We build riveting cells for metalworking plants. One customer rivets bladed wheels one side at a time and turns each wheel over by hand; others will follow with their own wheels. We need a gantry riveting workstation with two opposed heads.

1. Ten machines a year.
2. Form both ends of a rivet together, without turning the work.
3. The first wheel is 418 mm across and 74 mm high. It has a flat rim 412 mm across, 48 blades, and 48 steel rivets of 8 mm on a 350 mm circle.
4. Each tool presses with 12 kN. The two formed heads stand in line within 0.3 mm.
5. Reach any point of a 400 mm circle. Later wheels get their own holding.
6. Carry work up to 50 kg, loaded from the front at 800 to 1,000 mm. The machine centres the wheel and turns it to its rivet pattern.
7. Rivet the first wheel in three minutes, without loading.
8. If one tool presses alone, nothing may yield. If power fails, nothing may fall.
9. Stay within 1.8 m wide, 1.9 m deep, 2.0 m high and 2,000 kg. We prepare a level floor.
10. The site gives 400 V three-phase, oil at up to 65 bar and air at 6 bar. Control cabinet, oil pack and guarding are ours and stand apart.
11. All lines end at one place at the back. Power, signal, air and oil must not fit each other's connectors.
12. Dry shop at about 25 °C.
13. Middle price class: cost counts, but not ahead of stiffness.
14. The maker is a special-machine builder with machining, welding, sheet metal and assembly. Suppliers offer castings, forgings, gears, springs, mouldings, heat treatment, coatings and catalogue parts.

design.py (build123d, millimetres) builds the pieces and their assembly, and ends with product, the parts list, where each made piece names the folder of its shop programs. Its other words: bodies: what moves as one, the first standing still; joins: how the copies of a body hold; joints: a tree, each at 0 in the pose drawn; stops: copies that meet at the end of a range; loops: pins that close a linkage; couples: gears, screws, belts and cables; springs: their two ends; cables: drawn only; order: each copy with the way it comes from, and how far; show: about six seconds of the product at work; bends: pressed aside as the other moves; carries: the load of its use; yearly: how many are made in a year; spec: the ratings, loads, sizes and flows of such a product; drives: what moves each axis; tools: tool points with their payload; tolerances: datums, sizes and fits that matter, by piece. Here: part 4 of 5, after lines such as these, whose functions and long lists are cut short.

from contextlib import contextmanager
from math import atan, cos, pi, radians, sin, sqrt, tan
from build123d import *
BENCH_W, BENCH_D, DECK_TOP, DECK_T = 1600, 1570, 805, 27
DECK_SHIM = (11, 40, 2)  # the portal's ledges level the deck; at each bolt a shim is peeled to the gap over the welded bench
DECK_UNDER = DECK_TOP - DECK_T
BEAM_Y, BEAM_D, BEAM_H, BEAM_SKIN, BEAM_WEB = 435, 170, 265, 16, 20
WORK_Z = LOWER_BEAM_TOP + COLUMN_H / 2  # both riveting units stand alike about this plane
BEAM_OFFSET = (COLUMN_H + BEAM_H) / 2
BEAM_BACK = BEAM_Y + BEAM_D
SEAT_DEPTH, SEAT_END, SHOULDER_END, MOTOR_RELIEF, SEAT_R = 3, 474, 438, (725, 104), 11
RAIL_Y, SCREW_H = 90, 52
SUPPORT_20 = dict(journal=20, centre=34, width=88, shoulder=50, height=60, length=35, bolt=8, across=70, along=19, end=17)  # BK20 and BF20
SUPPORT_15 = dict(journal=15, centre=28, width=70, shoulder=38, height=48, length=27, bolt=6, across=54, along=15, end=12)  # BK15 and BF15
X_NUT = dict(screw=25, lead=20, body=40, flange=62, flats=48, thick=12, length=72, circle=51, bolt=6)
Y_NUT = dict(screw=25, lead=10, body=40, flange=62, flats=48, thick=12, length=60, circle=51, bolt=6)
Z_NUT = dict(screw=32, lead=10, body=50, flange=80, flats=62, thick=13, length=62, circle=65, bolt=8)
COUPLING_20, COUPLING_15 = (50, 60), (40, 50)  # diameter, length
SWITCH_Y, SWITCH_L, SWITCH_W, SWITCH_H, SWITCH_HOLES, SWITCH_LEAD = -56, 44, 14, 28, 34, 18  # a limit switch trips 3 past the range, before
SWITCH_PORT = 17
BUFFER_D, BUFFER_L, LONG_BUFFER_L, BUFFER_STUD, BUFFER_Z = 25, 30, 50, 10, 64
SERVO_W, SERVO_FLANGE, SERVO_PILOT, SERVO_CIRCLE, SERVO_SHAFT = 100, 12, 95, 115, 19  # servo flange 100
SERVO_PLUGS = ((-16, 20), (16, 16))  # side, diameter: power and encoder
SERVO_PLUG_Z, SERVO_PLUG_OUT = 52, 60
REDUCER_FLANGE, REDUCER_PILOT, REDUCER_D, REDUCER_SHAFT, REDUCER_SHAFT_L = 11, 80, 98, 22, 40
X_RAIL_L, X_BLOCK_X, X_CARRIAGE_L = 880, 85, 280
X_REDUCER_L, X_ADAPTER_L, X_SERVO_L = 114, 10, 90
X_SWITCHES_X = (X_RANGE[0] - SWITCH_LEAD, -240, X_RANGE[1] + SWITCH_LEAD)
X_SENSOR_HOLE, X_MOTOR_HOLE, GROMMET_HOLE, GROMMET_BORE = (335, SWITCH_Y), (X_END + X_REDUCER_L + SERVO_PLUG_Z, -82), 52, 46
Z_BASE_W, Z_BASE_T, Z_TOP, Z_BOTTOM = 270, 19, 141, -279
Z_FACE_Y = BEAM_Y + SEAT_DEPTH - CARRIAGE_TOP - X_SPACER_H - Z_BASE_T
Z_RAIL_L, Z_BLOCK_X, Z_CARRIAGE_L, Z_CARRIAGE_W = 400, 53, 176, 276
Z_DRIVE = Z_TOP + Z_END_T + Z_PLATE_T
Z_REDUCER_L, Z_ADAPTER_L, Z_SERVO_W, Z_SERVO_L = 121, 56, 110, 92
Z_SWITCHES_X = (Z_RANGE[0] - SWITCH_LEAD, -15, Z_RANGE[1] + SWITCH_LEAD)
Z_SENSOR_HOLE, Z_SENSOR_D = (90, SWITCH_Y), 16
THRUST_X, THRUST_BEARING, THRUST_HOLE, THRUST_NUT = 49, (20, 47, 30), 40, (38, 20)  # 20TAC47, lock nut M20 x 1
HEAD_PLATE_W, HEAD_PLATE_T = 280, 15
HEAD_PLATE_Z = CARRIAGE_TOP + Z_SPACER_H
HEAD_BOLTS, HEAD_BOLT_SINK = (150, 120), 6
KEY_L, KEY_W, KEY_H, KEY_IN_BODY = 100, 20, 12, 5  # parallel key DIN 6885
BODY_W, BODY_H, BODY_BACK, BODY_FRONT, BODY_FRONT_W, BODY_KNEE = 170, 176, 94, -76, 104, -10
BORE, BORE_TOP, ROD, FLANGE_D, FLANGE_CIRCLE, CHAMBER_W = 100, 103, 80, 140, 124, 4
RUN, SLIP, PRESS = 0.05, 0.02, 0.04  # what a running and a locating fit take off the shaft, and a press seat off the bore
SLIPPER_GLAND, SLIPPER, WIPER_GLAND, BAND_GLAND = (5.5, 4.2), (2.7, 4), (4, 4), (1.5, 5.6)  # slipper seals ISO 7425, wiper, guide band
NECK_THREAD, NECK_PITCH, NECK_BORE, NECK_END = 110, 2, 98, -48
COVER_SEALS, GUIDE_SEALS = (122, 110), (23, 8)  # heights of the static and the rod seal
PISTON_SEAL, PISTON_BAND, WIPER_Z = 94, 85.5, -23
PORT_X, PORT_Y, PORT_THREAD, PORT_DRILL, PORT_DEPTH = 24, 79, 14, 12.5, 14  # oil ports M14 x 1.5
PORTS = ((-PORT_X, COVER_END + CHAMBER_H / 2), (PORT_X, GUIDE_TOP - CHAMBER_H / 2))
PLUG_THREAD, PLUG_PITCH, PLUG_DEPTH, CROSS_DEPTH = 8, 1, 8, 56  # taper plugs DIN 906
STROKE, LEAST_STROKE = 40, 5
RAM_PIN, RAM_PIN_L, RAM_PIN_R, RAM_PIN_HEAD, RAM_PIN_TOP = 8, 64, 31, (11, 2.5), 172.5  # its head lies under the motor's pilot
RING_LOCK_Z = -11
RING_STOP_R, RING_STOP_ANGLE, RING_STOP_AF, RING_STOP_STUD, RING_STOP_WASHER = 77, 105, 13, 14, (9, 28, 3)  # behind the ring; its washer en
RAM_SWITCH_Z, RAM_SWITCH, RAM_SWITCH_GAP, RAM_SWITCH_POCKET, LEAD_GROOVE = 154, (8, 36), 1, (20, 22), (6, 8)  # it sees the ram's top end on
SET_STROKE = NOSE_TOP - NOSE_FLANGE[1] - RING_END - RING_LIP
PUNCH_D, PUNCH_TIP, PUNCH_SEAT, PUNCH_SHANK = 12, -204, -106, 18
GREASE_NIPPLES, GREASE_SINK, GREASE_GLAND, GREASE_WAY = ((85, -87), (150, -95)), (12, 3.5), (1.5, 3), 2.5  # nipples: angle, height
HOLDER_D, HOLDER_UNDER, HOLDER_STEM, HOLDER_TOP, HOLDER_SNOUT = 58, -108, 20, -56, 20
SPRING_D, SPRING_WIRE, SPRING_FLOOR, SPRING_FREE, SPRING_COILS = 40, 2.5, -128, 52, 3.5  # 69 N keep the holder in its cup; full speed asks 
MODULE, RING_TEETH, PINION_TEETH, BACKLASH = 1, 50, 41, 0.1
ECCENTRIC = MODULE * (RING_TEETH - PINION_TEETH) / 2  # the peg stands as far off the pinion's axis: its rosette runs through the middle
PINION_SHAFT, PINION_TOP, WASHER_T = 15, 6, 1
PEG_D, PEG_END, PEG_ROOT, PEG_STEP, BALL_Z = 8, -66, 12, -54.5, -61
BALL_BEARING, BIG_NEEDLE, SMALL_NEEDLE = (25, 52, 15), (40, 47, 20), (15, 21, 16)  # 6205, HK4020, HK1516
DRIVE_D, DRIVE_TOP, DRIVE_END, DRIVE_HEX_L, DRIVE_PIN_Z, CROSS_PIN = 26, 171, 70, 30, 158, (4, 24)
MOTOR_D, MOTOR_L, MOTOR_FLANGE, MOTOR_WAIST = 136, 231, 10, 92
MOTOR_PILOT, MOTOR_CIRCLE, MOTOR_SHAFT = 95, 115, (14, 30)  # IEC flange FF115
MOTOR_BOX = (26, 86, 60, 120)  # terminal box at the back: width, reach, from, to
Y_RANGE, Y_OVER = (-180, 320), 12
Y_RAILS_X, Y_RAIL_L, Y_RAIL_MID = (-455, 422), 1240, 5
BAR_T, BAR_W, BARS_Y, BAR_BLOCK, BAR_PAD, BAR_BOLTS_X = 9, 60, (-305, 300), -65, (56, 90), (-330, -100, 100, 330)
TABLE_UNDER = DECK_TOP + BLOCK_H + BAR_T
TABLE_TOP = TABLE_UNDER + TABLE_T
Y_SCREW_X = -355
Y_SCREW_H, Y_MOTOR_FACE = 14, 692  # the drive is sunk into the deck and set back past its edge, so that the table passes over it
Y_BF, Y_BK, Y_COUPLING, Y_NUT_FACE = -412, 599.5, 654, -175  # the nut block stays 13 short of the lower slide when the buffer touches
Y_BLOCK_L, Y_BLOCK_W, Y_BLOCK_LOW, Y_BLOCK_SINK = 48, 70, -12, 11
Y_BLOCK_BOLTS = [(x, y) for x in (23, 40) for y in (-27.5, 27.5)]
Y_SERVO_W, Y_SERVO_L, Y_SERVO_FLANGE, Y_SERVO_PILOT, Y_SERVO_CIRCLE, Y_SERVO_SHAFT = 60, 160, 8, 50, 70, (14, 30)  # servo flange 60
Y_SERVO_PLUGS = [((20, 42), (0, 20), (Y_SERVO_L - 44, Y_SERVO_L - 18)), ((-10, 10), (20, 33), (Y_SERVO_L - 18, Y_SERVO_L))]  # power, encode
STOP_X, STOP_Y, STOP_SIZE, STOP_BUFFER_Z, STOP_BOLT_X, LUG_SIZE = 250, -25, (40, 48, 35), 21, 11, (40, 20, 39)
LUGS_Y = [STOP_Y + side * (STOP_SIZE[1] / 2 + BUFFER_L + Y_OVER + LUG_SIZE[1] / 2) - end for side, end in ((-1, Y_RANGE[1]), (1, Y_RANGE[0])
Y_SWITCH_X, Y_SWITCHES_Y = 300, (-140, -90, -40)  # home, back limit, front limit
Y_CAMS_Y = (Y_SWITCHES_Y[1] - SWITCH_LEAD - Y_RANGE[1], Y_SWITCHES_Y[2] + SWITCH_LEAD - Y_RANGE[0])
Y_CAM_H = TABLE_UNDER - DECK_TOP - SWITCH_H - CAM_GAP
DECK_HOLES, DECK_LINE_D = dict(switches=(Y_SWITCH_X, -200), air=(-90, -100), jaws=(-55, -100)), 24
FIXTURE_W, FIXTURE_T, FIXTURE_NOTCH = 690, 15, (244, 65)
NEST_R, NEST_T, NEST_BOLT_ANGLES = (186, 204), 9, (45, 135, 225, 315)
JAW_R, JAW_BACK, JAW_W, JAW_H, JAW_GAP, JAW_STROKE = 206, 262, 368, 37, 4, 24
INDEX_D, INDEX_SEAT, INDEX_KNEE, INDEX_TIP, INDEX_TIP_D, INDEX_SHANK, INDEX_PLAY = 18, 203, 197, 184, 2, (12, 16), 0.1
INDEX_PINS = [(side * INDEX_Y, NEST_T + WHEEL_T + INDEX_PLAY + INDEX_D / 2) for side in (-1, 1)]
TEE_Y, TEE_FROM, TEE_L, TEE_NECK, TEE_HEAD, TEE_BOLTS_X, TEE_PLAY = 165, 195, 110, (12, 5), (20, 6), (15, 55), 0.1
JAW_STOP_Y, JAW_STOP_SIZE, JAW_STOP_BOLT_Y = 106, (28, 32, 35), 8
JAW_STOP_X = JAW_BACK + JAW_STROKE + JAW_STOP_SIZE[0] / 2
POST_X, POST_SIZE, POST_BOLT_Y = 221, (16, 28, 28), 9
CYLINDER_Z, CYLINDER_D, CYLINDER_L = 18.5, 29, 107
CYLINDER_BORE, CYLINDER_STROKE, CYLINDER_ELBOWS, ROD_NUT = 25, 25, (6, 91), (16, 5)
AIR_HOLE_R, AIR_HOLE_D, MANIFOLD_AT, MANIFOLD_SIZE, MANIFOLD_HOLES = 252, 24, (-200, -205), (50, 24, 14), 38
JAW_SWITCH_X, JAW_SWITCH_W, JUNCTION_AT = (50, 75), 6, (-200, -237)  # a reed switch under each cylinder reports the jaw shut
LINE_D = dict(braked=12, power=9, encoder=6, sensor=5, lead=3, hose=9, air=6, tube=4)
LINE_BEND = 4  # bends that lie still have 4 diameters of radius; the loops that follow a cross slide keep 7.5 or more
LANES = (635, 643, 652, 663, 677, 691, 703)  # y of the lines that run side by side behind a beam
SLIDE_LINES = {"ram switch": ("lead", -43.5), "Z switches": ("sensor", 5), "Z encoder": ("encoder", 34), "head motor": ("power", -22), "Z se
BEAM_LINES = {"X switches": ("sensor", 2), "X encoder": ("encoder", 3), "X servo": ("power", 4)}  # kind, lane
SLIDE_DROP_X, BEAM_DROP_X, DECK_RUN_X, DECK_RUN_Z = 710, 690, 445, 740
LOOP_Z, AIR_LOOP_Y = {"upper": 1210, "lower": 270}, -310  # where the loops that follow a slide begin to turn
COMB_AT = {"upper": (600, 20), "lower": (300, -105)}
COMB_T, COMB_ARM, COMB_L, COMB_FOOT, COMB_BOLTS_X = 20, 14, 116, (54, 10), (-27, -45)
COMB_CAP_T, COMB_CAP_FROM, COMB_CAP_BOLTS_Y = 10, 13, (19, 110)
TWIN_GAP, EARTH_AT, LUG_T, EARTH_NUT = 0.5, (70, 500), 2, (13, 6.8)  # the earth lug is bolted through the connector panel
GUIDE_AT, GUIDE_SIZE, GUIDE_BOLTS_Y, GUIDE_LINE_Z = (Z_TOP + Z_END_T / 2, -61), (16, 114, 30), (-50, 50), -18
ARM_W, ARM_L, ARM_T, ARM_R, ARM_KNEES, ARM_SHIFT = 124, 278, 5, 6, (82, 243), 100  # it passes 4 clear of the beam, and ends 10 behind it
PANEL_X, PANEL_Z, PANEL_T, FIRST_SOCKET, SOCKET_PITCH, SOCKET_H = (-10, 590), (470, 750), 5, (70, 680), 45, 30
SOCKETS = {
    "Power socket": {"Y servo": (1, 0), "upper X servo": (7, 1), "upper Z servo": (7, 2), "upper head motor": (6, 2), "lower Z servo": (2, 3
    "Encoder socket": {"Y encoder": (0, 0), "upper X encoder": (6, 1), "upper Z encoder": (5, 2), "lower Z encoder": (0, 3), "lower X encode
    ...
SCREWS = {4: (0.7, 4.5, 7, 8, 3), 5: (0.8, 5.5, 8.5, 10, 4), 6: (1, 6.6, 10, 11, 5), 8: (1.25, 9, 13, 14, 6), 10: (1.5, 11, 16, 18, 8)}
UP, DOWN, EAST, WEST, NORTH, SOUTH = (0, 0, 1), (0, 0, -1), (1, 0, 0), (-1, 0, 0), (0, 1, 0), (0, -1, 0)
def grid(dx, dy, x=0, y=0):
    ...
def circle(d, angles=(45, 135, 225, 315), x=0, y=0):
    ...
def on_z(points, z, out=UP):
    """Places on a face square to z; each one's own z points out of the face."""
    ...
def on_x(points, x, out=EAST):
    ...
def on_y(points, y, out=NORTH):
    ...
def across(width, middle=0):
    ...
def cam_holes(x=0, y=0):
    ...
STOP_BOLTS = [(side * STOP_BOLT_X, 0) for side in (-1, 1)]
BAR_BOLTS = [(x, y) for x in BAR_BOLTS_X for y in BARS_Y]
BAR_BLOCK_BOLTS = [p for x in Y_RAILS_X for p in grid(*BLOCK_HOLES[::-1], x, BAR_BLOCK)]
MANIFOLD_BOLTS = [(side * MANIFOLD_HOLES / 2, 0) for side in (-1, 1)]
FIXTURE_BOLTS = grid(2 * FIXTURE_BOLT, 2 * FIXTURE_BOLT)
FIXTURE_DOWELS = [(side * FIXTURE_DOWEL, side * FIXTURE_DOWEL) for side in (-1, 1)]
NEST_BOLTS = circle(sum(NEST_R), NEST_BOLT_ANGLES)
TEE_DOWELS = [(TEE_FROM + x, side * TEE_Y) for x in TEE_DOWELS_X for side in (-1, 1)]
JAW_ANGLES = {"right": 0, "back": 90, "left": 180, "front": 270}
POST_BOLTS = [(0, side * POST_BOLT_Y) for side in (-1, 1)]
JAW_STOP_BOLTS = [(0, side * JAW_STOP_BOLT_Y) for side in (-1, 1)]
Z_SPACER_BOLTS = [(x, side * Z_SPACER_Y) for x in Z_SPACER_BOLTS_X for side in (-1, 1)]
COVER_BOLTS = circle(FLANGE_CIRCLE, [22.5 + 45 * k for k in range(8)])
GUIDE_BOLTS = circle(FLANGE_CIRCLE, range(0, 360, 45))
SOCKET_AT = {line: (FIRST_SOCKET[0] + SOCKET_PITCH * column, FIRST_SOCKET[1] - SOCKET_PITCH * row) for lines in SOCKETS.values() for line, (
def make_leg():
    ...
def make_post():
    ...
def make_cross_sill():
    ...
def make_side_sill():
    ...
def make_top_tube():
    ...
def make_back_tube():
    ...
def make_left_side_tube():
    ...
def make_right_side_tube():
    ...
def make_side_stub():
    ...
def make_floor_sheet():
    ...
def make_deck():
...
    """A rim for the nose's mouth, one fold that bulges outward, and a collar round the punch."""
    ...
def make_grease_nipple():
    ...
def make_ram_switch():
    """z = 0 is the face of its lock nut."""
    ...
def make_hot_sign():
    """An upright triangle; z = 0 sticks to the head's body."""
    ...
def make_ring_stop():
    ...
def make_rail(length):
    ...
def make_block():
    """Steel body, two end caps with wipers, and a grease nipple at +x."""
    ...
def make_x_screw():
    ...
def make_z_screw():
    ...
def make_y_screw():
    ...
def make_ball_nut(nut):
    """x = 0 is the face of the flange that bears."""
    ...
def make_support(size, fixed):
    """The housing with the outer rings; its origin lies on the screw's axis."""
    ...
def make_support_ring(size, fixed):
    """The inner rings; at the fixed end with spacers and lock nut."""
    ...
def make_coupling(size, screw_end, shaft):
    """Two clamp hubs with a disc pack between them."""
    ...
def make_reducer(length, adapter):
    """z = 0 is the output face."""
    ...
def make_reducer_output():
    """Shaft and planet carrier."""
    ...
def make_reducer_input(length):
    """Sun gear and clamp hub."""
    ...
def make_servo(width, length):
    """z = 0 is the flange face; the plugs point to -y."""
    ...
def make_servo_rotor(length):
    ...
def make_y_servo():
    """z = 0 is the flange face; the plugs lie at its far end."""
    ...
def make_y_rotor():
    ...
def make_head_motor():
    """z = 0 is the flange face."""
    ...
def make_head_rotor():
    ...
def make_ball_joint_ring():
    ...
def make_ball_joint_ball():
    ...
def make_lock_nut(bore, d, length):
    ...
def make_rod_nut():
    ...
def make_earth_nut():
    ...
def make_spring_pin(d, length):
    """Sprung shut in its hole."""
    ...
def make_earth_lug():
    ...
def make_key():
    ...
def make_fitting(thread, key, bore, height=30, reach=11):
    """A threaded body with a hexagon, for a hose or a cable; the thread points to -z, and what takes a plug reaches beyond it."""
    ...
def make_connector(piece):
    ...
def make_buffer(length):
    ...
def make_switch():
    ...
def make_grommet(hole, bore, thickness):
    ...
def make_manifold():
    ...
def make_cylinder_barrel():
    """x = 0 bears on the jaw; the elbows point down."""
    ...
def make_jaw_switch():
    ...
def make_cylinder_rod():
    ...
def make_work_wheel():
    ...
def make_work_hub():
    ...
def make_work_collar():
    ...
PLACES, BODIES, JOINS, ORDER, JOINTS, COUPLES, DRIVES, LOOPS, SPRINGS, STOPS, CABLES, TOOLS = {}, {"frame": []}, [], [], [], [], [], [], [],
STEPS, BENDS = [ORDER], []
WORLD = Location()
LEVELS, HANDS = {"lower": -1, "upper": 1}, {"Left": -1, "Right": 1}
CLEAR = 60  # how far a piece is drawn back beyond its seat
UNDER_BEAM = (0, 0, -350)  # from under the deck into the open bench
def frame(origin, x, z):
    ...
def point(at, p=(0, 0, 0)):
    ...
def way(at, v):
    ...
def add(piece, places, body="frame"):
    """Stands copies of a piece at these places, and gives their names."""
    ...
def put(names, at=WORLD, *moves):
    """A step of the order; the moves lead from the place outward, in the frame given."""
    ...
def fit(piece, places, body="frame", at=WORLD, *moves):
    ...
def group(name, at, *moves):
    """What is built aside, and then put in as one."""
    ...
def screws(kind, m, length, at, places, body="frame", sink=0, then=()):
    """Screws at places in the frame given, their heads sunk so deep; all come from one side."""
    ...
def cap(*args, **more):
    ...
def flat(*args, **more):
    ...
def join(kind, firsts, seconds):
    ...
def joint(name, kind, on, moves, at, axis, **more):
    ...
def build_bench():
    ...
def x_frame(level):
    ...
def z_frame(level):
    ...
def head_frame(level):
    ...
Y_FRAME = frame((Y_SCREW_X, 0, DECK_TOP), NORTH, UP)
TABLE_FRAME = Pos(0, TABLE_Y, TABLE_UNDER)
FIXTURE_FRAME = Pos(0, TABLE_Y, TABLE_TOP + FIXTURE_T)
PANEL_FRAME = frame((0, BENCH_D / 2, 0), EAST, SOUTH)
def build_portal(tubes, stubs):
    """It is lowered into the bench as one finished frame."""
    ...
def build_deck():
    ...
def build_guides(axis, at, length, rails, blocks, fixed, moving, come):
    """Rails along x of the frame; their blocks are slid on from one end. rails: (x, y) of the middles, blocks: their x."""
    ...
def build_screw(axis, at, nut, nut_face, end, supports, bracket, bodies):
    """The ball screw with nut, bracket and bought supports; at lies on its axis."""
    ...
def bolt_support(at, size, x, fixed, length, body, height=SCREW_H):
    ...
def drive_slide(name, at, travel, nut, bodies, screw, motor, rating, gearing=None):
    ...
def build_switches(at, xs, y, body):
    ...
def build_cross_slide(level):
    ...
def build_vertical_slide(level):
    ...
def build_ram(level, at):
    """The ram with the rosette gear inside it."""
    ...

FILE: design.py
def build_head(level):
    at, slide = head_frame(level), z_frame(level)
    head, ram, ring, spindle, eccentric, planet, ball, holder = (f"{level} {body}" for body in ("head", "ram", "stroke ring", "spindle", "eccentric", "pinion", "ball", "holder"))
    with group(head, slide, (0, 0, CLEAR), (100, 0, 0), (0, 380, 0), (0, 0, 1100)):
        body = fit("Head body", at, head)
        fit("Port plug", [at * p for p in on_y(PORTS, BODY_BACK - 0.5)], head, at, (0, 20, 0))
        fit("Hose fitting", [at * Pos(x, PORT_Y, BODY_H) for x, _ in PORTS], head, at, (0, 0, 20))
        with group(f"{level} ram guide", at, (0, 0, -CLEAR)):
            guide = fit("Ram guide", at, head)
            fit("Bore seal", at * Pos(0, 0, GUIDE_SEALS[0]), head, at, (0, 0, 30))
            fit("Rod seal", at * Pos(0, 0, GUIDE_SEALS[1]), head, at, (0, 0, 40))
            fit("Rod wiper", at * Pos(0, 0, WIPER_Z), head, at, (0, 0, -40))
        cap(6, 20, at, on_z(GUIDE_BOLTS, 0, DOWN), head, 6.5, then=[(0, 0, -40)])
        with group(ram, at, (0, 0, 280)):
            tube, polygon, gear, pinion = build_ram(level, at)
        with group(f"{level} cylinder cover", at, (0, 0, 100)):
            cover = fit("Cylinder cover", at, head)
            fit("Cover seal", at * Pos(0, 0, COVER_SEALS[0]), head, at, (0, 0, -30))
            fit("Rod seal", at * Pos(0, 0, COVER_SEALS[1]), head, at, (0, 0, -30))
            join("press", cover, fit("Ram pin", at * Pos(RAM_PIN_R, 0, 0), head, at, (0, 0, 80)))
        cap(6, 20, at, on_z(COVER_BOLTS, BODY_H), head, 6.5)
        fit("Ram switch", at * RAM_SWITCH_SEAT[0], head, at, (0, CLEAR, 0))
        with group(holder, at, (0, 0, -CLEAR)):
            chuck = fit("Tool holder", at, holder)
            magnet = fit("Punch magnet", at * Pos(0, 0, PUNCH_SEAT + MAGNET_SINK), holder, at, (0, 0, -30))
            race = add("Ball joint ring", at * Pos(0, 0, BALL_Z), holder)
            put(race + add("Ball joint ball", at * Pos(0, 0, BALL_Z), ball), at, (0, 0, 20))
        spring = fit("Holder spring", at * Pos(0, 0, SPRING_FLOOR), ram, at, (0, 0, -CLEAR))
        nose = fit("Nose cap", at, ram, at, (0, 0, -110))
        for angle, z in GREASE_NIPPLES:
            sunk = at * on_nose(angle, z, GREASE_SINK[1])
            fit("Grease nipple", sunk, ram, sunk, (0, 0, 15))
        boot = fit("Nose boot", at, ram, at, (0, 0, -20))
        stop = fit("Stroke ring", at, ring, at, (0, 0, -140))
        lock = fit("Ring lock screw", at * on_y([(0, RING_LOCK_Z)], NECK_THREAD / 2 + 12)[0], ring, at, (0, 20, 0))
        pillar = at * on_z(RING_STOP_AT, 0, DOWN)[0]
        fit("Ring stop", pillar, head, at, (0, 0, -CLEAR))
        washer = fit("Stop washer", pillar * Pos(0, 0, RING_STOP_L), head, at, (0, 0, -CLEAR))
        screws("Hex bolt", 8, 16, pillar, on_z([(0, 0)], RING_STOP_L + RING_STOP_WASHER[2]), head)
        punch = fit("Punch", at, holder, at, (0, 0, -CLEAR))
        with group(f"{level} head motor", at, (0, 0, 120)):
            flange = at * Pos(0, 0, BODY_H)
            motor = put(add("Head motor", flange, head) + add("Head motor rotor", flange, spindle))
            sleeve = fit("Drive sleeve", at, spindle, at, (0, 0, -CLEAR))
            join("press", sleeve + motor[1:], fit("Spring pin", at * on_x([(0, DRIVE_PIN_Z)], -CROSS_PIN[1] / 2)[0], spindle, at, (80, 0, 0)))
        for a in (45, 135, 225, 315):
            screws("Hex bolt", 8, 20, at, on_z(circle(MOTOR_CIRCLE, [a]), BODY_H + MOTOR_FLANGE), head, then=[(*circle(120, [a])[0], 0)])
        sign = fit("Hot sign", at * frame((0, BODY_FRONT, BODY_H / 2), (LEVELS[level], 0, 0), SOUTH), head, at, (0, -20, 0))  # upright on both heads
        fit("Head key", at * frame((0, BODY_BACK - KEY_IN_BODY, BODY_H / 2), EAST, NORTH), head, at, (0, 20, 0))
        fit("Head plate", slide * Pos(0, 0, HEAD_PLATE_Z), head, at, (0, 30, 0))
        cap(10, 25, slide, on_z(grid(*HEAD_BOLTS), HEAD_PLATE_Z, DOWN), head, HEAD_BOLT_SINK)
    cap(8, 40, slide, on_z(Z_SPACER_BOLTS, HEAD_PLATE_Z + HEAD_PLATE_T), head, 8.5)
    join("press", chuck, race)
    join("glue", chuck, magnet)  # two-part epoxy, rated to 150 C
    join("magnet", magnet, punch)
    join("glue", body, sign)  # by its own adhesive
    join("press", nose, boot)
    BENDS.append(boot + punch)
    turn = 360 / NECK_PITCH
    opened = (STROKE - SET_STROKE) * turn
    joint(ring, "screw", head, ring, at, DOWN, pitch=NECK_PITCH, range=[(LEAST_STROKE - SET_STROKE) * turn, opened], holds_by=lock + guide)
    joint(ram, "slide", head, ram, at, DOWN, range=[0, STROKE], after={ring: opened})
    joint(spindle, "hinge", head, spindle, at, UP)
    joint(eccentric, "hinge", ram, eccentric, at, UP)
    joint(planet, "hinge", eccentric, planet, at * Pos(ECCENTRIC, 0, 0), UP)
    joint(ball, "slide", planet, ball, at * Pos(0, 0, BALL_Z), UP, range=[-1, 1])
    # The holder's ball face slides in the cup, whose centre is the punch's tip.
    joint(holder, "ball", ram, holder, at * Pos(0, 0, PUNCH_TIP), UP, range=[-4, 4])
    COUPLES.append({"follows": eccentric, "drive": spindle, "ratio": 1, "between": polygon + sleeve})
    COUPLES.append({"follows": planet, "drive": eccentric, "ratio": -RING_TEETH / PINION_TEETH, "between": pinion + gear, "planet": True})
    LOOPS.append({"between": [ball, holder], "type": "ball", "at": point(at, (0, 0, BALL_Z)), "axis": way(at, UP)})
    SPRINGS.append({"copy": spring[0], "from": [ram, point(at, (0, 0, SPRING_FLOOR))], "to": [holder, point(at, (0, 0, HOLDER_UNDER))]})
    STOPS.extend([{"joint": ram, "at": 0, "between": tube + cover}, {"joint": ram, "at": STROKE, "between": nose + stop}, {"joint": ring, "at": opened, "between": stop + washer}])
    # 28.3 cm2 of piston: 12 kN at 43 bar, 18 kN at 65 bar
    DRIVES.append({"joint": ram, "by": body + tube, "rated": 12000, "peak": 18000, "speed": 20})
    DRIVES.append({"joint": spindle, "by": motor, "rated": 5.1, "peak": 11, "speed": 8400})
    TOOLS.append({"on": punch[0], "at": point(at, (0, 0, PUNCH_TIP)), "payload_kg": 0})


def build_table():
    at, turning, deck = Y_FRAME, "Y screw", frame((0, 0, DECK_TOP), NORTH, UP)
    axis, drive = at * Pos(0, 0, Y_SCREW_H), at * frame((Y_MOTOR_FACE, 0, Y_SCREW_H), SOUTH, EAST) * Rot(0, 0, 180)
    build_guides("Y", deck, Y_RAIL_L, [(Y_RAIL_MID, -x) for x in Y_RAILS_X], [y + BAR_BLOCK for y in BARS_Y], "frame", "table", -1)
    with group(turning, at, (0, 0, CLEAR)):
        screw, nut = build_screw("Y", axis, Y_NUT, Y_NUT_FACE, Y_MOTOR_FACE, {"BK15": Y_BK, "BF15": Y_BF}, ("Y nut block", at * Pos(Y_NUT_FACE, 0, 0)), ("frame", "table", turning))
        coupling = fit("Table coupling", axis * Pos(Y_COUPLING, 0, 0), turning, at, (CLEAR, 0, 0))
    bolt_support(at, SUPPORT_15, Y_BK, True, 45, "frame", Y_SCREW_H)
    bolt_support(at, SUPPORT_15, Y_BF, False, 45, "frame", Y_SCREW_H)
    motor = put(add("Y servo", drive) + add("Y servo rotor", drive, turning), at, (140, 0, 0))
    for side, angles in ((1, (45, 315)), (-1, (135, 225))):
        cap(5, 20, drive, on_z(circle(Y_SERVO_CIRCLE, angles), Y_SERVO_FLANGE), then=[(side * 12, 0, 0), (0, 100, 0)])
    join("clamp", coupling, screw + motor[1:])
    stop = Pos(STOP_X, STOP_Y, DECK_TOP)
    fit("Stop block", stop, "frame", WORLD, (0, 0, CLEAR))
    cap(8, 40, stop, on_z(STOP_BOLTS, STOP_SIZE[2]), sink=9)
    for side in (-1, 1):
        fit("Buffer", stop * on_y([(0, STOP_BUFFER_Z)], side * STOP_SIZE[1] / 2, (0, side, 0))[0], "frame", WORLD, (0, side * 15, 0))
    build_switches(deck, Y_SWITCHES_Y, -Y_SWITCH_X, "frame")
    fit("Deck grommet", on_z(DECK_HOLES.values(), DECK_UNDER), "frame", WORLD, (0, 0, 40))
    fit("Cross bar", [Pos(0, y, TABLE_UNDER - BAR_T) for y in BARS_Y], "table", WORLD, (0, 0, CLEAR))
    flat(6, 16, WORLD, on_z([(x, bar + y) for bar in BARS_Y for x, y in BAR_BLOCK_BOLTS], TABLE_UNDER), "table")
    with group("table", WORLD, (0, 0, CLEAR), (0, -1200, 0)):
        table = fit("Table", TABLE_FRAME, "table")
        fit("Stop lug", [Pos(STOP_X, y, TABLE_UNDER) for y in LUGS_Y], "table", WORLD, (0, 0, -20))
        cap(6, 40, WORLD, on_z([(STOP_X + x, y) for x, _ in STOP_BOLTS for y in LUGS_Y], TABLE_UNDER - LUG_SIZE[2], DOWN), "table", 9)
        flags = [Pos(Y_SWITCH_X, y, TABLE_UNDER) * Rot(0, 0, 90) for y in Y_CAMS_Y]
        fit("Table flag", flags, "table", WORLD, (0, 0, -20))
        cap(4, 25, WORLD, [flag * p for flag in flags for p in on_z(cam_holes(), -Y_CAM_H, DOWN)], "table", 4.5)
        for piece, (x, y) in (("Air manifold", MANIFOLD_AT), ("Junction box", JUNCTION_AT)):
            fit(piece, TABLE_FRAME * Pos(x, y, 0), "table", WORLD, (0, 0, -20))
            cap(4, 20, TABLE_FRAME * Pos(x, y, 0), on_z(MANIFOLD_BOLTS, -MANIFOLD_SIZE[2], DOWN), "table", 4.5)
    flat(6, 25, WORLD, on_z(BAR_BOLTS, TABLE_TOP), "table")
    cap(6, 60, at * Pos(Y_NUT_FACE, 0, 0), on_z(Y_BLOCK_BOLTS, Y_BLOCK_LOW, DOWN), "table", Y_BLOCK_SINK, then=[(0, 0, -200)])
    # 1.9 N m on a lead of 10; the table with 50 kg of work takes 620 N at 2 m/s2
    drive_slide("Y", axis, Y_RANGE, Y_NUT, ("frame", "table", turning), screw + nut, motor, dict(rated=1070, peak=3200, speed=333))
    return table


def build_fixture(table):
    at, drawn_back = FIXTURE_FRAME, {}
    with group("fixture", WORLD, (0, 0, 30), (0, -1200, 0)):
        base = fit("Fixture base", at, "table")
        nest = fit("Nest", at, "table", WORLD, (0, 0, 30))
        flat(5, 20, at, on_z(NEST_BOLTS, NEST_T), "table")
        for side, angle in JAW_ANGLES.items():
            arm, jaw, opened = at * Rot(0, 0, angle), f"{side} jaw", JAW_STROKE * (side == "front")
            fit("Tee bar", [arm * Pos(TEE_FROM, y, 0) for y in (-TEE_Y, TEE_Y)], "table", WORLD, (0, 0, 50))
            join("press", base, fit("Dowel 4x20", [arm * p for p in on_z(TEE_DOWELS, -10)], "table", WORLD, (0, 0, 50)))
            cap(5, 16, arm, on_z([(TEE_FROM + x, y) for x in TEE_BOLTS_X for y in (-TEE_Y, TEE_Y)], TEE_NECK[1] + TEE_HEAD[1]), "table", 5.2)
            with group(jaw, arm, (220, 0, 0)):
                slider = fit(f"{side.capitalize()} jaw", arm * Pos(opened, 0, 0), jaw)
                pins = fit("Index pin", [arm * p for p in on_x(INDEX_PINS, INDEX_SEAT + opened, WEST)], jaw, arm, (-CLEAR, 0, 0))
                switch = add("Jaw switch", arm * Pos(JAW_BACK + opened, 0, CYLINDER_Z), jaw)
                cylinder = add("Jaw cylinder", arm * Pos(JAW_BACK + opened, 0, CYLINDER_Z), jaw) + add("Jaw cylinder rod", arm * Pos(JAW_BACK, 0, CYLINDER_Z), "table")
                put(cylinder + switch, arm, (150, 0, 0))
                fit("Rod nut", arm * frame((POST_X + POST_SIZE[0] / 2, 0, CYLINDER_Z), NORTH, EAST), "table", arm, (-CLEAR, 0, 0))
                fit("Rod post", arm * Pos(POST_X, 0, 0), "table", arm, (-CLEAR, 0, 0))
            join("press", slider, pins)
            if not opened:
                drawn_back.update({copy: way(arm, (JAW_STROKE, 0, 0)) for copy in slider + pins + switch + cylinder[:1]})
            flat(5, 25, arm * Pos(POST_X, 0, 0), on_z(POST_BOLTS, -FIXTURE_T, DOWN), "table")
            stops = fit("Jaw stop", [arm * Pos(JAW_STOP_X, y, 0) for y in (-JAW_STOP_Y, JAW_STOP_Y)], "table", WORLD, (0, 0, 50))
            cap(5, 40, arm, on_z([(JAW_STOP_X, y + dy) for y in (-JAW_STOP_Y, JAW_STOP_Y) for _, dy in JAW_STOP_BOLTS], JAW_STOP_SIZE[2]), "table", 5.5)
            joint(jaw, "slide", "table", jaw, arm * Pos(JAW_BACK, 0, CYLINDER_Z), EAST, range=[-opened, JAW_STROKE - opened])
            STOPS.append({"joint": jaw, "at": JAW_STROKE - opened, "between": slider + stops[:1]})
            DRIVES.append({"joint": jaw, "by": cylinder[::-1], "rated": 220, "peak": 245, "speed": 100})  # 4.1 cm2 at 6 bar, less the seals' friction
    join("press", table, fit("Dowel 12x30", [at * p for p in on_z(FIXTURE_DOWELS, -31)], "table", WORLD, (0, 0, 50)))
    flat(10, 30, at, on_z(FIXTURE_BOLTS, 0), "table")
    work = at * Pos(0, 0, NEST_T)
    wheel = add("Work wheel", work, "table")
    rest = add("Work ring", work * Pos(0, 0, 24), "table") + add("Work inner ring", work * Pos(0, 0, 18), "table") + add("Work hub", work, "table") + add("Work collar", work, "table")
    put(wheel + rest, WORLD, (0, 0, 45), (0, -1200, 0))
    STEPS[-1][-1]["aside"] = drawn_back  # the work is laid in with all jaws open
    join("rests", wheel, nest)
    TOOLS.append({"on": nest[0], "at": point(work, (0, -sum(NEST_R) / 2, 0)), "payload_kg": 50})


def build_cable_ways():
    for piece, lines in SOCKETS.items():
        fit(piece, [PANEL_FRAME * Pos(*SOCKET_AT[line]) for line in lines], "frame", WORLD, (0, -CLEAR, 0), UNDER_BEAM)
    for level, (x, z) in COMB_AT.items():
        at = Pos(x, BEAM_BACK, WORK_Z + LEVELS[level] * BEAM_OFFSET + z)
        fit("Cable comb", at, "frame", WORLD, (0, 20, 0), (0, 0, LEVELS[level] * 150))
        cap(6, 20, at, on_y([(x, 0) for x in COMB_BOLTS_X], COMB_FOOT[1]))
        fit("Comb cap", at, "frame", WORLD, (20, 0, 0))
        cap(5, 20, at, on_x([(y, 0) for y in COMB_CAP_BOLTS_Y], COMB_CAP_T))
    earth = frame((EARTH_AT[0], BENCH_D / 2 + PANEL_T, EARTH_AT[1]), DOWN, NORTH)
    fit("Earth lug", earth, "frame", WORLD, (0, 20, 0))
    screws("Hex bolt", 8, 16, earth, on_z([(0, 0)], LUG_T))
    fit("Earth nut", PANEL_FRAME * Pos(*EARTH_AT), "frame", WORLD, (0, -CLEAR, 0), UNDER_BEAM)


build_portal(*build_bench())
build_deck()
for unit in LEVELS:
    build_cross_slide(unit)
    build_vertical_slide(unit)
    build_head(unit)
build_fixture(build_table())
build_cable_ways()


# ================================================================ cables and hoses
def route(kind, body, corners, at=WORLD):
    """Points and headings along straight legs, with a bend at each corner."""
    points = [Vector(*point(at, p)) for p in corners]
    legs = [(b - a).normalized() for a, b in zip(points, points[1:])]
    marks = [(points[0], legs[0])]
    for corner, before, after in zip(points[1:], legs, legs[1:]):
        back = LINE_BEND * LINE_D[kind] * tan(radians(before.get_angle(after)) / 2)
        marks += [(corner - before * back, before), (corner + after * back, after)]
    marks.append((points[-1], legs[-1]))
    kept = [mark for mark, later in zip(marks, marks[1:]) if (later[0] - mark[0]).length > 0.5] + marks[-1:]
    return [[body, [round(v, 2) for v in p], [round(v, 3) for v in heading]] for p, heading in kept]


def cable(kind, *routes):
    finish = {"encoder": "dark grey rubber", "air": "blue plastic", "tube": "blue plastic"}.get(kind, "black rubber")
    CABLES.append({"d": LINE_D[kind], "finish": finish, "through": [mark for marks in routes for mark in marks]})


def to_socket(line, x, y):
    """Along a lane from x, at the height of the line's socket, and back to the panel."""
    socket_x, z = SOCKET_AT[line]
    return [(x, y, z), (socket_x, y, z), (socket_x, BENCH_D / 2 - SOCKET_H, z)]


def chain_switches(at, xs, y, body):
    """Links the three switches of a slide, and gives the port that is left at +x."""
    port = lambda x, side: (x + side * (SWITCH_L / 2 - 10), y, SWITCH_PORT)
    for first, second in zip(xs, xs[1:]):
        cable("sensor", route("sensor", body, [port(first, 1), port(second, -1)], at))
    return port(xs[-1], 1)


def lay_slide_line(level, line, corners, from_head=()):
    """From the vertical slide along the arm, in a free loop behind the beam to the comb, and on to its socket."""
    at, side, kind, y = z_frame(level), LEVELS[level], SLIDE_LINES[line][0], LANES[list(SLIDE_LINES).index(line)]
    corners = [point(at, p) for p in corners]
    x, _, z = corners[-1]
    out, (first, second) = x + side * ARM_SHIFT, (Z_FACE_Y + Z_BASE_T + knee for knee in ARM_KNEES)
    corners += [(x, first, z), (out, second, z), (out, y, z), (out, y, LOOP_Z[level])]
    comb_x, comb_z = COMB_AT[level][0], WORK_Z + side * BEAM_OFFSET + COMB_AT[level][1]
    top = comb_z + COMB_T / 2 + LINE_BEND * LINE_D["braked"]
    onward = [(comb_x, y, LOOP_Z[level])]
    if level == "upper":  # down behind the right column and through the deck
        onward += [(comb_x, y, top), (SLIDE_DROP_X, y, top)]
    cable(kind, from_head, route(kind, f"{level} cross slide", corners), route(kind, "frame", [*onward, *to_socket(f"{level} {line}", onward[-1][0], y)]))


def lay_unit(level):
    at, head, beam = z_frame(level), head_frame(level), x_frame(level)
    back, clamp = GUIDE_LINE_Z - Z_BASE_T, {line: GUIDE_AT[1] + y for line, (_, y) in SLIDE_LINES.items()}
    down = lambda line, top: [(top, clamp[line], back), (Z_SENSOR_HOLE[0], clamp[line], back)]
    plug_x, plug_z = Z_DRIVE + Z_REDUCER_L + SERVO_PLUG_Z, SCREW_H - SERVO_PLUG_OUT
    for line, (plug_y, _) in zip(("Z servo", "Z encoder"), SERVO_PLUGS):
        out = plug_z - LINE_BEND * LINE_D["braked"]
        lay_slide_line(level, line, [(plug_x, plug_y, plug_z), (plug_x, plug_y, out), (plug_x - 70, plug_y, out), *down(line, Z_DRIVE)])
    lay_slide_line(level, "Z switches", [chain_switches(at, Z_SWITCHES_X, SWITCH_Y, f"{level} cross slide"), (*Z_SENSOR_HOLE, SWITCH_PORT), (*Z_SENSOR_HOLE, back)])
    # The head's lines arch over the end of the slide, with slack for its travel.
    fitting, box, top, behind = BODY_H + 30, BODY_H + MOTOR_BOX[3] - 10, BODY_H + 175, MOTOR_BOX[1] + 14
    switch = ROD / 2 + RAM_SWITCH_GAP + RAM_SWITCH[1]
    groove = switch + LINE_BEND * LINE_D["lead"]
    starts = {"oil back": [(PORT_X, PORT_Y, fitting), (PORT_X, PORT_Y, fitting + 36), (-clamp["oil back"], PORT_Y, fitting + 36)],
              "head motor": [(MOTOR_BOX[0] / 2, PORT_Y, box), (-clamp["head motor"], PORT_Y, box)],
              "oil out": [(-PORT_X, PORT_Y, fitting), (-PORT_X, PORT_Y, fitting + 12), (-PORT_X, behind, fitting + 52), (-clamp["oil out"], behind, top - 22)],
              "ram switch": [(0, switch, RAM_SWITCH_Z), (0, groove, RAM_SWITCH_Z), (0, groove, BODY_H + 16), (-clamp["ram switch"], groove, BODY_H + 16)]}
    for line, corners in starts.items():
        lay_slide_line(level, line, down(line, Z_DRIVE + 30), route(SLIDE_LINES[line][0], f"{level} head", [*corners, (*corners[-1][:2], top)], head))
    # The cross slide's own lines pass through the beam.
    x, hole_y = X_MOTOR_HOLE
    inside = -BEAM_D / 2
    fixed = {"X switches": [chain_switches(beam, X_SWITCHES_X, SWITCH_Y, "frame"), (*X_SENSOR_HOLE, SWITCH_PORT), (*X_SENSOR_HOLE, inside), (x, hole_y + 12, inside)]}
    for line, (side, _) in zip(("X servo", "X encoder"), SERVO_PLUGS):
        fixed[line] = [(x, -SERVO_PLUG_OUT, SCREW_H - side), (x, -SERVO_PLUG_OUT - LINE_BEND * LINE_D[BEAM_LINES[line][0]], SCREW_H - side)]
    for line, (kind, lane) in BEAM_LINES.items():
        corners, y = [point(beam, p) for p in fixed[line]], LANES[lane]
        z, (drop, *onward) = corners[-1][2], to_socket(f"{level} {line}", BEAM_DROP_X, y)
        if level == "upper":
            onward = [(BEAM_DROP_X, y, z - 40), drop, *onward]
        cable(kind, route(kind, "frame", [*corners, (x, y, z), *onward]))


def under_deck(line, hole, x, z, lane):
    """From a hole in the deck over the lower beam to the line's socket."""
    return [(*hole, z), (x, hole[1], z), (x, LANES[lane], z), *to_socket(line, x, LANES[lane])]


def lay_table():
    axis_z = DECK_TOP + Y_SCREW_H
    (power_x, power_y, power_z), (_, encoder_y, encoder_z) = Y_SERVO_PLUGS
    power = (Y_SCREW_X - power_x[1] + 6, Y_MOTOR_FACE + sum(power_z) / 2, axis_z + power_y[0])
    encoder = (Y_SCREW_X, Y_MOTOR_FACE + encoder_z[1], axis_z + encoder_y[1] - 5)
    for line, kind, lane, corners in (("Y servo", "power", 2, [power]), ("Y encoder", "encoder", 3, [encoder, (Y_SCREW_X, encoder[1] + LINE_BEND * LINE_D["encoder"], encoder[2])])):
        x, y, _ = corners[-1]
        cable(kind, route(kind, "frame", [*corners, (x, y, SOCKET_AT[line][1]), *to_socket(line, x, LANES[lane])]))
    chain_switches(frame((0, 0, DECK_TOP), NORTH, UP), Y_SWITCHES_Y, -Y_SWITCH_X, "frame")
    hole, port = DECK_HOLES["switches"], (Y_SWITCH_X, Y_SWITCHES_Y[0] - SWITCH_L / 2 + 10, DECK_TOP + SWITCH_PORT)
    cable("sensor", route("sensor", "frame", [port, (*hole, port[2]), *under_deck("Y switches", hole, DECK_RUN_X + 16, DECK_RUN_Z + 12, 3)]))


def beside(corners, by):
    """The same way in plan, so far to its left."""
    legs = [(Vector(*b) - Vector(*a)).normalized() for a, b in zip(corners, corners[1:])]
    lefts = [Vector(-leg.Y, leg.X) for leg in legs]
    return [tuple(Vector(*p) + (a + b) * by / (1 + a.dot(b)))[:2] for p, a, b in zip(corners, lefts[:1] + lefts, lefts + lefts[-1:])]


def lay_air():
    """Two tubes follow the table in a flat loop on the deck; two more run to each jaw."""
    (x, y), (mx, my), z = DECK_HOLES["air"], MANIFOLD_AT, DECK_TOP + 11
    for k, (line, aside) in enumerate((("jaws shut", 4), ("jaws open", -4))):
        supply = [*under_deck(line, (x + aside, y), DECK_RUN_X - 8 * k, DECK_RUN_Z - 8 * k, 5 + k)[::-1], (x + aside, y, z), (x + aside, AIR_LOOP_Y, z)]
        inlet = [(mx - aside, AIR_LOOP_Y, z - TABLE_UNDER), (mx - aside, my, z - TABLE_UNDER), (mx - aside, my, -MANIFOLD_SIZE[2])]
        cable("air", route("air", "frame", supply), route("air", "table", inlet, TABLE_FRAME))
    r, east, north = AIR_HOLE_R, mx + MANIFOLD_SIZE[0] / 2, my + MANIFOLD_SIZE[1] / 2
    ways = {"front": [(east, my - 6), (east + 20, my - 6), (east + 65, -r), (0, -r)],
            "right": [(east, my + 6), (east + 25, my + 6), (east + 70, 14 - r), (r, 14 - r), (r, 0)],
            "left": [(mx - 6, north), (mx - 6, north + 28), (-r, north + 78), (-r, 0)],
            "back": [(mx + 6, north), (mx + 6, north + 33), (14 - r, north + 83), (14 - r, r), (0, r)]}
    front, rear = CYLINDER_ELBOWS
    for side, corners in ways.items():
        arm = FIXTURE_FRAME * Rot(0, 0, JAW_ANGLES[side]) * Pos(JAW_BACK + JAW_STROKE * (side == "front"), 0, -FIXTURE_T / 2)
        pair = sorted((beside(corners, left * (LINE_D["tube"] + TWIN_GAP) / 2) for left in (-1, 1)), key=lambda run: Vector(*run[-1]).length)
        for run, ends in zip(pair, ([(front, 10), (rear - 50, 10), (rear, 0)], [(front, 0)])):
            under = route("tube", "table", [*((x, y, -8) for x, y in run), (*run[-1], 10)], TABLE_FRAME)
            cable("tube", under, [[f"{side} jaw", point(arm, (*end, 0)), way(arm, EAST)] for end in ends])


def lay_jaw_switches():
    """Their leads meet in a box under the table, whose cable follows the air tubes' loop."""
    hole, (x, y), z, r = DECK_HOLES["jaws"], JUNCTION_AT, DECK_TOP + 11, AIR_HOLE_R
    supply = [*under_deck("jaw switches", hole, DECK_RUN_X + 8, DECK_RUN_Z + 12, 4)[::-1], (*hole, z), (hole[0], AIR_LOOP_Y - 5, z)]
    inlet = [(x - 11, AIR_LOOP_Y - 5, z - TABLE_UNDER), (x - 11, y, z - TABLE_UNDER), (x - 11, y, -MANIFOLD_SIZE[2])]
    cable("sensor", route("sensor", "frame", supply), route("sensor", "table", inlet, TABLE_FRAME))
    west, east = across(MANIFOLD_SIZE[0], x)
    ways = {"front": [(east, y - 6), (east + 25, y - 6), (east + 55, -r), (-5, -r)], "right": [(east, y + 6), (r, y + 6), (r, -5)],
            "left": [(west, y + 6), (7 - r, y + 6), (7 - r, 7)], "back": [(west, y - 6), (-r - 18, y - 6), (-r - 18, r - 7), (7, r - 7)]}
    for side, corners in ways.items():
        barrel = FIXTURE_FRAME * Rot(0, 0, JAW_ANGLES[side]) * Pos(JAW_BACK + JAW_STROKE * (side == "front"), 0, CYLINDER_Z - (CYLINDER_D + JAW_SWITCH_W) / 2)
        aside = -9 if side in ("front", "right") else 9
        under = route("lead", "table", [*((*p, -3) for p in corners), (*corners[-1], 12)], TABLE_FRAME)
        cable("lead", under, [[f"{side} jaw", point(barrel, p), way(barrel, EAST)] for p in ((CYLINDER_ELBOWS[0], aside, -5), (JAW_SWITCH_X[0] - 30, aside, -5), (JAW_SWITCH_X[0], 0, 0))])


for unit in LEVELS:
    lay_unit(unit)
lay_table()
lay_air()
lay_jaw_switches()


def copies(piece, shape):
    return [at * shape for at in PLACES[piece]]


if __name__ == "__main__":
    assembly = Compound(children=[
        *copies("Floor sheet", make_floor_sheet()),  # Floor sheet
        *copies("Cross sill", make_cross_sill()),  # Cross sill
        *copies("Side sill", make_side_sill()),  # Side sill
        *copies("Leg", make_leg()),  # Leg
        *copies("Post", make_post()),  # Post
        *copies("Top tube", make_top_tube()),  # Top tube
        *copies("Back tube", make_back_tube()),  # Back tube
        *copies("Left side tube", make_left_side_tube()),  # Left side tube
        *copies("Right side tube", make_right_side_tube()),  # Right side tube
        *copies("Side stub", make_side_stub()),  # Side stub
        *copies("Deck", make_deck()),  # Deck
        *copies("Left deck corner", make_left_deck_corner()),  # Left deck corner
        *copies("Right deck corner", make_right_deck_corner()),  # Right deck corner
        *copies("Deck ledge", make_deck_ledge()),  # Deck ledge
        *copies("Beam face", make_beam_face()),  # Beam face
        *copies("Upper beam back", make_upper_beam_back()),  # Upper beam back
        *copies("Lower beam back", make_lower_beam_back()),  # Lower beam back
        *copies("Beam web", make_beam_web()),  # Beam web
        *copies("Column side", make_column_side()),  # Column side
        *copies("Column face", make_column_face()),  # Column face
        *copies("X motor bracket", make_x_motor_bracket()),  # X motor bracket
        *copies("X end plate", make_x_end_plate()),  # X end plate
        *copies("X cheek", make_x_cheek()),  # X cheek
        *copies("X carriage", make_x_carriage()),  # X carriage
        *copies("X nut bracket", make_x_nut_bracket()),  # X nut bracket
        *copies("X cover", make_x_cover()),  # X cover
        *copies("X spacer", make_x_spacer()),  # X spacer
        *copies("Drive riser", make_drive_riser()),  # Drive riser
        *copies("Thrust block", make_thrust_block()),  # Thrust block
        *copies("Bearing retainer", make_retainer()),  # Bearing retainer
        *copies("Switch flag", make_flag()),  # Switch flag
        *copies("Z base", make_z_base()),  # Z base
        *copies("Z drive plate", make_z_drive_plate()),  # Z drive plate
        *copies("Z tail plate", make_z_tail_plate()),  # Z tail plate

        *copies("Z motor plate", make_z_motor_plate()),  # Z motor plate
        *copies("Z carriage", make_z_carriage()),  # Z carriage
        *copies("Z nut bracket", make_z_nut_bracket()),  # Z nut bracket
        *copies("Z cover", make_z_cover()),  # Z cover
        *copies("Z spacer", make_z_spacer()),  # Z spacer
        *copies("Head plate", make_head_plate()),  # Head plate
        *copies("Head body", make_head_body()),  # Head body
        *copies("Cylinder cover", make_cylinder_cover()),  # Cylinder cover
        *copies("Ram guide", make_ram_guide()),  # Ram guide
        *copies("Ram", make_ram()),  # Ram
        *copies("Ram pin", make_ram_pin()),  # Ram pin
        *copies("Stroke ring", make_stroke_ring()),  # Stroke ring
        *copies("Nose cap", make_nose_cap()),  # Nose cap
        *copies("Bearing sleeve", make_bearing_sleeve()),  # Bearing sleeve
        *copies("Eccentric shaft", make_eccentric_shaft()),  # Eccentric shaft
        *copies("Polygon shaft", make_polygon_shaft()),  # Polygon shaft
        *copies("Drive sleeve", make_drive_sleeve()),  # Drive sleeve
        *copies("Pinion", make_pinion()),  # Pinion
        *copies("Ring gear", make_ring_gear()),  # Ring gear
        *copies("Pressure cup", make_pressure_cup()),  # Pressure cup
        *copies("Tool holder", make_tool_holder()),  # Tool holder
        *copies("Punch", make_punch()),  # Punch
        *copies("Holder spring", make_holder_spring()),  # Holder spring
        *copies("Y tail base", make_y_tail_base()),  # Y tail base
        *copies("Y drive base", make_y_drive_base()),  # Y drive base
        *copies("Y motor plate", make_y_motor_plate()),  # Y motor plate
        *copies("Y nut block", make_y_nut_block()),  # Y nut block
        *copies("Stop block", make_stop_block()),  # Stop block
        *copies("Stop lug", make_stop_lug()),  # Stop lug
        *copies("Table flag", make_table_flag()),  # Table flag
        *copies("Cross bar", make_cross_bar()),  # Cross bar
        *copies("Table", make_table()),  # Table
        *copies("Fixture base", make_fixture_base()),  # Fixture base
        *copies("Nest", make_nest()),  # Nest
        *copies("Right jaw", make_jaw()),  # Right jaw
        *copies("Back jaw", make_jaw()),  # Back jaw
        *copies("Left jaw", make_jaw()),  # Left jaw
        *copies("Front jaw", make_jaw()),  # Front jaw
        *copies("Index pin", make_index_pin()),  # Index pin
        *copies("Tee bar", make_tee_bar()),  # Tee bar
        *copies("Jaw stop", make_jaw_stop()),  # Jaw stop
        *copies("Rod post", make_rod_post()),  # Rod post
        *copies("Cable comb", make_cable_comb()),  # Cable comb
        *copies("Cable guide", make_cable_guide()),  # Cable guide
        *copies("Comb cap", make_comb_cap()),  # Comb cap
        *copies("Guide cap", make_guide_cap()),  # Guide cap
        *copies("Cable arm", make_cable_arm()),  # Cable arm
        *copies("Connector panel", make_connector_panel()),  # Connector panel
        *copies("Deck shim", make_ring(*DECK_SHIM)),  # Deck shim
        *copies("X rail", make_rail(X_RAIL_L)),  # X rail
        *copies("Y rail", make_rail(Y_RAIL_L)),  # Y rail
        *copies("Z rail", make_rail(Z_RAIL_L)),  # Z rail
        *copies("X block", make_block()),  # X block
        *copies("Y block", make_block()),  # Y block
        *copies("Z block", make_block()),  # Z block
        *copies("X ball screw", make_x_screw()),  # X ball screw
        *copies("Y ball screw", make_y_screw()),  # Y ball screw
        *copies("Z ball screw", make_z_screw()),  # Z ball screw
        *copies("X ball nut", make_ball_nut(X_NUT)),  # X ball nut
        *copies("Y ball nut", make_ball_nut(Y_NUT)),  # Y ball nut
        *copies("Z ball nut", make_ball_nut(Z_NUT)),  # Z ball nut
        *copies("BK20 support", make_support(SUPPORT_20, True)),  # BK20 support
        *copies("BK20 inner ring", make_support_ring(SUPPORT_20, True)),  # BK20 inner ring
        *copies("BF20 support", make_support(SUPPORT_20, False)),  # BF20 support
        *copies("BF20 inner ring", make_support_ring(SUPPORT_20, False)),  # BF20 inner ring
        *copies("BK15 support", make_support(SUPPORT_15, True)),  # BK15 support
        *copies("BK15 inner ring", make_support_ring(SUPPORT_15, True)),  # BK15 inner ring
        *copies("BF15 support", make_support(SUPPORT_15, False)),  # BF15 support
        *copies("BF15 inner ring", make_support_ring(SUPPORT_15, False)),  # BF15 inner ring
        *copies("Thrust bearing inner ring", make_bearing_ring(THRUST_BEARING[0], 33.5, THRUST_BEARING[2])),  # Thrust bearing inner ring
        *copies("Thrust bearing outer ring", make_bearing_ring(33.6, *THRUST_BEARING[1:])),  # Thrust bearing outer ring
        *copies("Thrust nut", make_lock_nut(THRUST_BEARING[0], *THRUST_NUT)),  # Thrust nut
        *copies("Slide coupling", make_coupling(COUPLING_20, SUPPORT_20["end"], REDUCER_SHAFT)),  # Slide coupling
        *copies("Table coupling", make_coupling(COUPLING_15, SUPPORT_15["end"], Y_SERVO_SHAFT[0])),  # Table coupling
        *copies("X reducer", make_reducer(X_REDUCER_L, X_ADAPTER_L)),  # X reducer
        *copies("X reducer output", make_reducer_output()),  # X reducer output
        *copies("X reducer input", make_reducer_input(X_REDUCER_L)),  # X reducer input
        *copies("Z reducer", make_reducer(Z_REDUCER_L, Z_ADAPTER_L)),  # Z reducer
        *copies("Z reducer output", make_reducer_output()),  # Z reducer output
        *copies("Z reducer input", make_reducer_input(Z_REDUCER_L)),  # Z reducer input
        *copies("X servo", make_servo(SERVO_W, X_SERVO_L)),  # X servo
        *copies("X servo rotor", make_servo_rotor(X_SERVO_L)),  # X servo rotor
        *copies("Z servo", make_servo(Z_SERVO_W, Z_SERVO_L)),  # Z servo
        *copies("Z servo rotor", make_servo_rotor(Z_SERVO_L)),  # Z servo rotor
        *copies("Y servo", make_y_servo()),  # Y servo
        *copies("Y servo rotor", make_y_rotor()),  # Y servo rotor
        *copies("Head motor", make_head_motor()),  # Head motor
        *copies("Head motor rotor", make_head_rotor()),  # Head motor rotor
        *copies("Ball bearing inner ring", make_bearing_ring(BALL_BEARING[0], 33.6, BALL_BEARING[2])),  # Ball bearing inner ring
        *copies("Ball bearing outer ring", make_bearing_ring(33.7, *BALL_BEARING[1:])),  # Ball bearing outer ring
        *copies("Shaft needle bearing", make_bearing_ring(BIG_NEEDLE[0] + RUN, *BIG_NEEDLE[1:])),  # Shaft needle bearing
        *copies("Pinion needle bearing", make_bearing_ring(SMALL_NEEDLE[0] + RUN, *SMALL_NEEDLE[1:])),  # Pinion needle bearing
        *copies("Thrust washer", make_ring(PINION_SHAFT + 0.2, 28, WASHER_T)),  # Thrust washer
        *copies("Spring pin", make_spring_pin(*CROSS_PIN)),  # Spring pin
        *copies("Lock nut", make_lock_nut(BALL_BEARING[0], 38, 7)),  # Lock nut
        *copies("Ball joint ring", make_ball_joint_ring()),  # Ball joint ring
        *copies("Ball joint ball", make_ball_joint_ball()),  # Ball joint ball
        *copies("Punch magnet", make_dowel(*MAGNET, 0.2)),  # Punch magnet
        *copies("Piston seal", make_slipper_seal(BORE, -1)),  # Piston seal
        *copies("Guide band", make_ring(BORE - 2 * BAND_GLAND[0], BORE - RUN, BAND_GLAND[1] - 0.1)),  # Guide band
        *copies("Bore seal", make_o_ring(94)),  # Bore seal
        *copies("Cover seal", make_o_ring(98)),  # Cover seal
        *copies("Rod seal", make_slipper_seal(ROD - RUN, 1)),  # Rod seal
        *copies("Rod wiper", make_wiper()),  # Rod wiper
        *copies("Nose boot", make_boot()),  # Nose boot
        *copies("Grease nipple", make_grease_nipple()),  # Grease nipple
        *copies("Ram switch", make_ram_switch()),  # Ram switch
        *copies("Hot sign", make_hot_sign()),  # Hot sign
        *copies("Ring stop", make_ring_stop()),  # Ring stop
        *copies("Stop washer", make_ring(*RING_STOP_WASHER)),  # Stop washer
        *copies("Head key", make_key()),  # Head key
        *copies("Port plug", make_set_screw(PLUG_THREAD, PLUG_DEPTH)),  # Port plug
        *copies("Ring lock screw", make_set_screw(6, 12)),  # Ring lock screw
        *copies("Hose fitting", make_fitting(PORT_THREAD, 19, 5)),  # Hose fitting
        *copies("Power socket", make_connector("Power socket")),  # Power socket
        *copies("Encoder socket", make_connector("Encoder socket")),  # Encoder socket
        *copies("Switch socket", make_connector("Switch socket")),  # Switch socket
        *copies("Air bulkhead", make_connector("Air bulkhead")),  # Air bulkhead
        *copies("Oil coupler", make_connector("Oil coupler")),  # Oil coupler
        *copies("Oil nipple", make_connector("Oil nipple")),  # Oil nipple
        *copies("Buffer", make_buffer(BUFFER_L)),  # Buffer
        *copies("Long buffer", make_buffer(LONG_BUFFER_L)),  # Long buffer
        *copies("Inductive switch", make_switch()),  # Inductive switch
        *copies("Large grommet", make_grommet(GROMMET_HOLE, GROMMET_BORE, BEAM_SKIN)),  # Large grommet
        *copies("Small grommet", make_grommet(Z_SENSOR_D, Z_SENSOR_D - 4, BEAM_SKIN - SEAT_DEPTH)),  # Small grommet
        *copies("Slide grommet", make_grommet(Z_SENSOR_D, Z_SENSOR_D - 4, Z_BASE_T)),  # Slide grommet
        *copies("Deck grommet", make_grommet(DECK_LINE_D, DECK_LINE_D - 4, DECK_T)),  # Deck grommet
        *copies("Air manifold", make_manifold()),  # Air manifold
        *copies("Junction box", make_manifold()),  # Junction box
        *copies("Earth lug", make_earth_lug()),  # Earth lug
        *copies("Earth nut", make_earth_nut()),  # Earth nut
        *copies("Rod nut", make_rod_nut()),  # Rod nut
        *copies("Jaw cylinder", make_cylinder_barrel()),  # Jaw cylinder
        *copies("Jaw cylinder rod", make_cylinder_rod()),  # Jaw cylinder rod
        *copies("Jaw switch", make_jaw_switch()),  # Jaw switch
        *copies("Work wheel", make_work_wheel()),  # Work wheel
        *copies("Work ring", make_ring(236, 296, 6)),  # Work ring
        *copies("Work inner ring", make_ring(170, 194, 7)),  # Work inner ring
        *copies("Work hub", make_work_hub()),  # Work hub
        *copies("Work collar", make_work_collar()),  # Work collar
        *copies("Cap screw M4x12", make_cap_screw(4, 12)),  # Cap screw M4x12
        *copies("Cap screw M4x16", make_cap_screw(4, 16)),  # Cap screw M4x16
        *copies("Cap screw M4x20", make_cap_screw(4, 20)),  # Cap screw M4x20
        *copies("Cap screw M4x25", make_cap_screw(4, 25)),  # Cap screw M4x25
        *copies("Cap screw M5x16", make_cap_screw(5, 16)),  # Cap screw M5x16
        *copies("Cap screw M5x20", make_cap_screw(5, 20)),  # Cap screw M5x20
        *copies("Cap screw M5x30", make_cap_screw(5, 30)),  # Cap screw M5x30
        *copies("Cap screw M5x40", make_cap_screw(5, 40)),  # Cap screw M5x40
        *copies("Cap screw M6x20", make_cap_screw(6, 20)),  # Cap screw M6x20
        *copies("Cap screw M6x25", make_cap_screw(6, 25)),  # Cap screw M6x25
        *copies("Cap screw M6x30", make_cap_screw(6, 30)),  # Cap screw M6x30
        *copies("Cap screw M6x40", make_cap_screw(6, 40)),  # Cap screw M6x40
        *copies("Cap screw M6x45", make_cap_screw(6, 45)),  # Cap screw M6x45
        *copies("Cap screw M6x60", make_cap_screw(6, 60)),  # Cap screw M6x60
        *copies("Cap screw M8x20", make_cap_screw(8, 20)),  # Cap screw M8x20
        *copies("Cap screw M8x25", make_cap_screw(8, 25)),  # Cap screw M8x25
        *copies("Cap screw M8x30", make_cap_screw(8, 30)),  # Cap screw M8x30
        *copies("Cap screw M8x35", make_cap_screw(8, 35)),  # Cap screw M8x35
        *copies("Cap screw M8x40", make_cap_screw(8, 40)),  # Cap screw M8x40
        *copies("Cap screw M8x55", make_cap_screw(8, 55)),  # Cap screw M8x55
        *copies("Cap screw M8x70", make_cap_screw(8, 70)),  # Cap screw M8x70
        *copies("Cap screw M10x20", make_cap_screw(10, 20)),  # Cap screw M10x20
        *copies("Cap screw M10x25", make_cap_screw(10, 25)),  # Cap screw M10x25
        *copies("Cap screw M10x40", make_cap_screw(10, 40)),  # Cap screw M10x40
        *copies("Dowel 4x8", make_dowel(4, 8)),  # Dowel 4x8
        *copies("Dowel 4x20", make_dowel(4, 20)),  # Dowel 4x20
        *copies("Dowel 10x40", make_dowel(10, 40)),  # Dowel 10x40
        *copies("Dowel 12x30", make_dowel(12, 30)),  # Dowel 12x30
        *copies("Flat screw M4x12", make_flat_screw(4, 12)),  # Flat screw M4x12
        *copies("Flat screw M5x20", make_flat_screw(5, 20)),  # Flat screw M5x20
        *copies("Flat screw M5x25", make_flat_screw(5, 25)),  # Flat screw M5x25
        *copies("Flat screw M6x16", make_flat_screw(6, 16)),  # Flat screw M6x16
        *copies("Flat screw M6x25", make_flat_screw(6, 25)),  # Flat screw M6x25
        *copies("Flat screw M8x20", make_flat_screw(8, 20)),  # Flat screw M8x20
        *copies("Flat screw M8x25", make_flat_screw(8, 25)),  # Flat screw M8x25
        *copies("Flat screw M10x30", make_flat_screw(10, 30)),  # Flat screw M10x30
        *copies("Hex bolt M8x16", make_hex_bolt(8, 16)),  # Hex bolt M8x16
        *copies("Hex bolt M8x20", make_hex_bolt(8, 20)),  # Hex bolt M8x20
    ])


def made(folder, material, finish, **more):
    return {"folder": folder, "material": material, "finish": finish, **more}


def bought(name, finish, grams, **more):
    return {"bought": name, "finish": finish, "grams": grams, **more}


def thread(male, d, pitch, start, end):
    return {"male": male, "d": d, "pitch": pitch, "from": list(start), "to": list(end)}


def tapped(m, points, start, end):
    return [thread(False, m, SCREWS[m][0], (x, y, start), (x, y, end)) for x, y in points]


def on_axis(male, d, pitch, start, end):
    return thread(male, d, pitch, (0, 0, start), (0, 0, end))
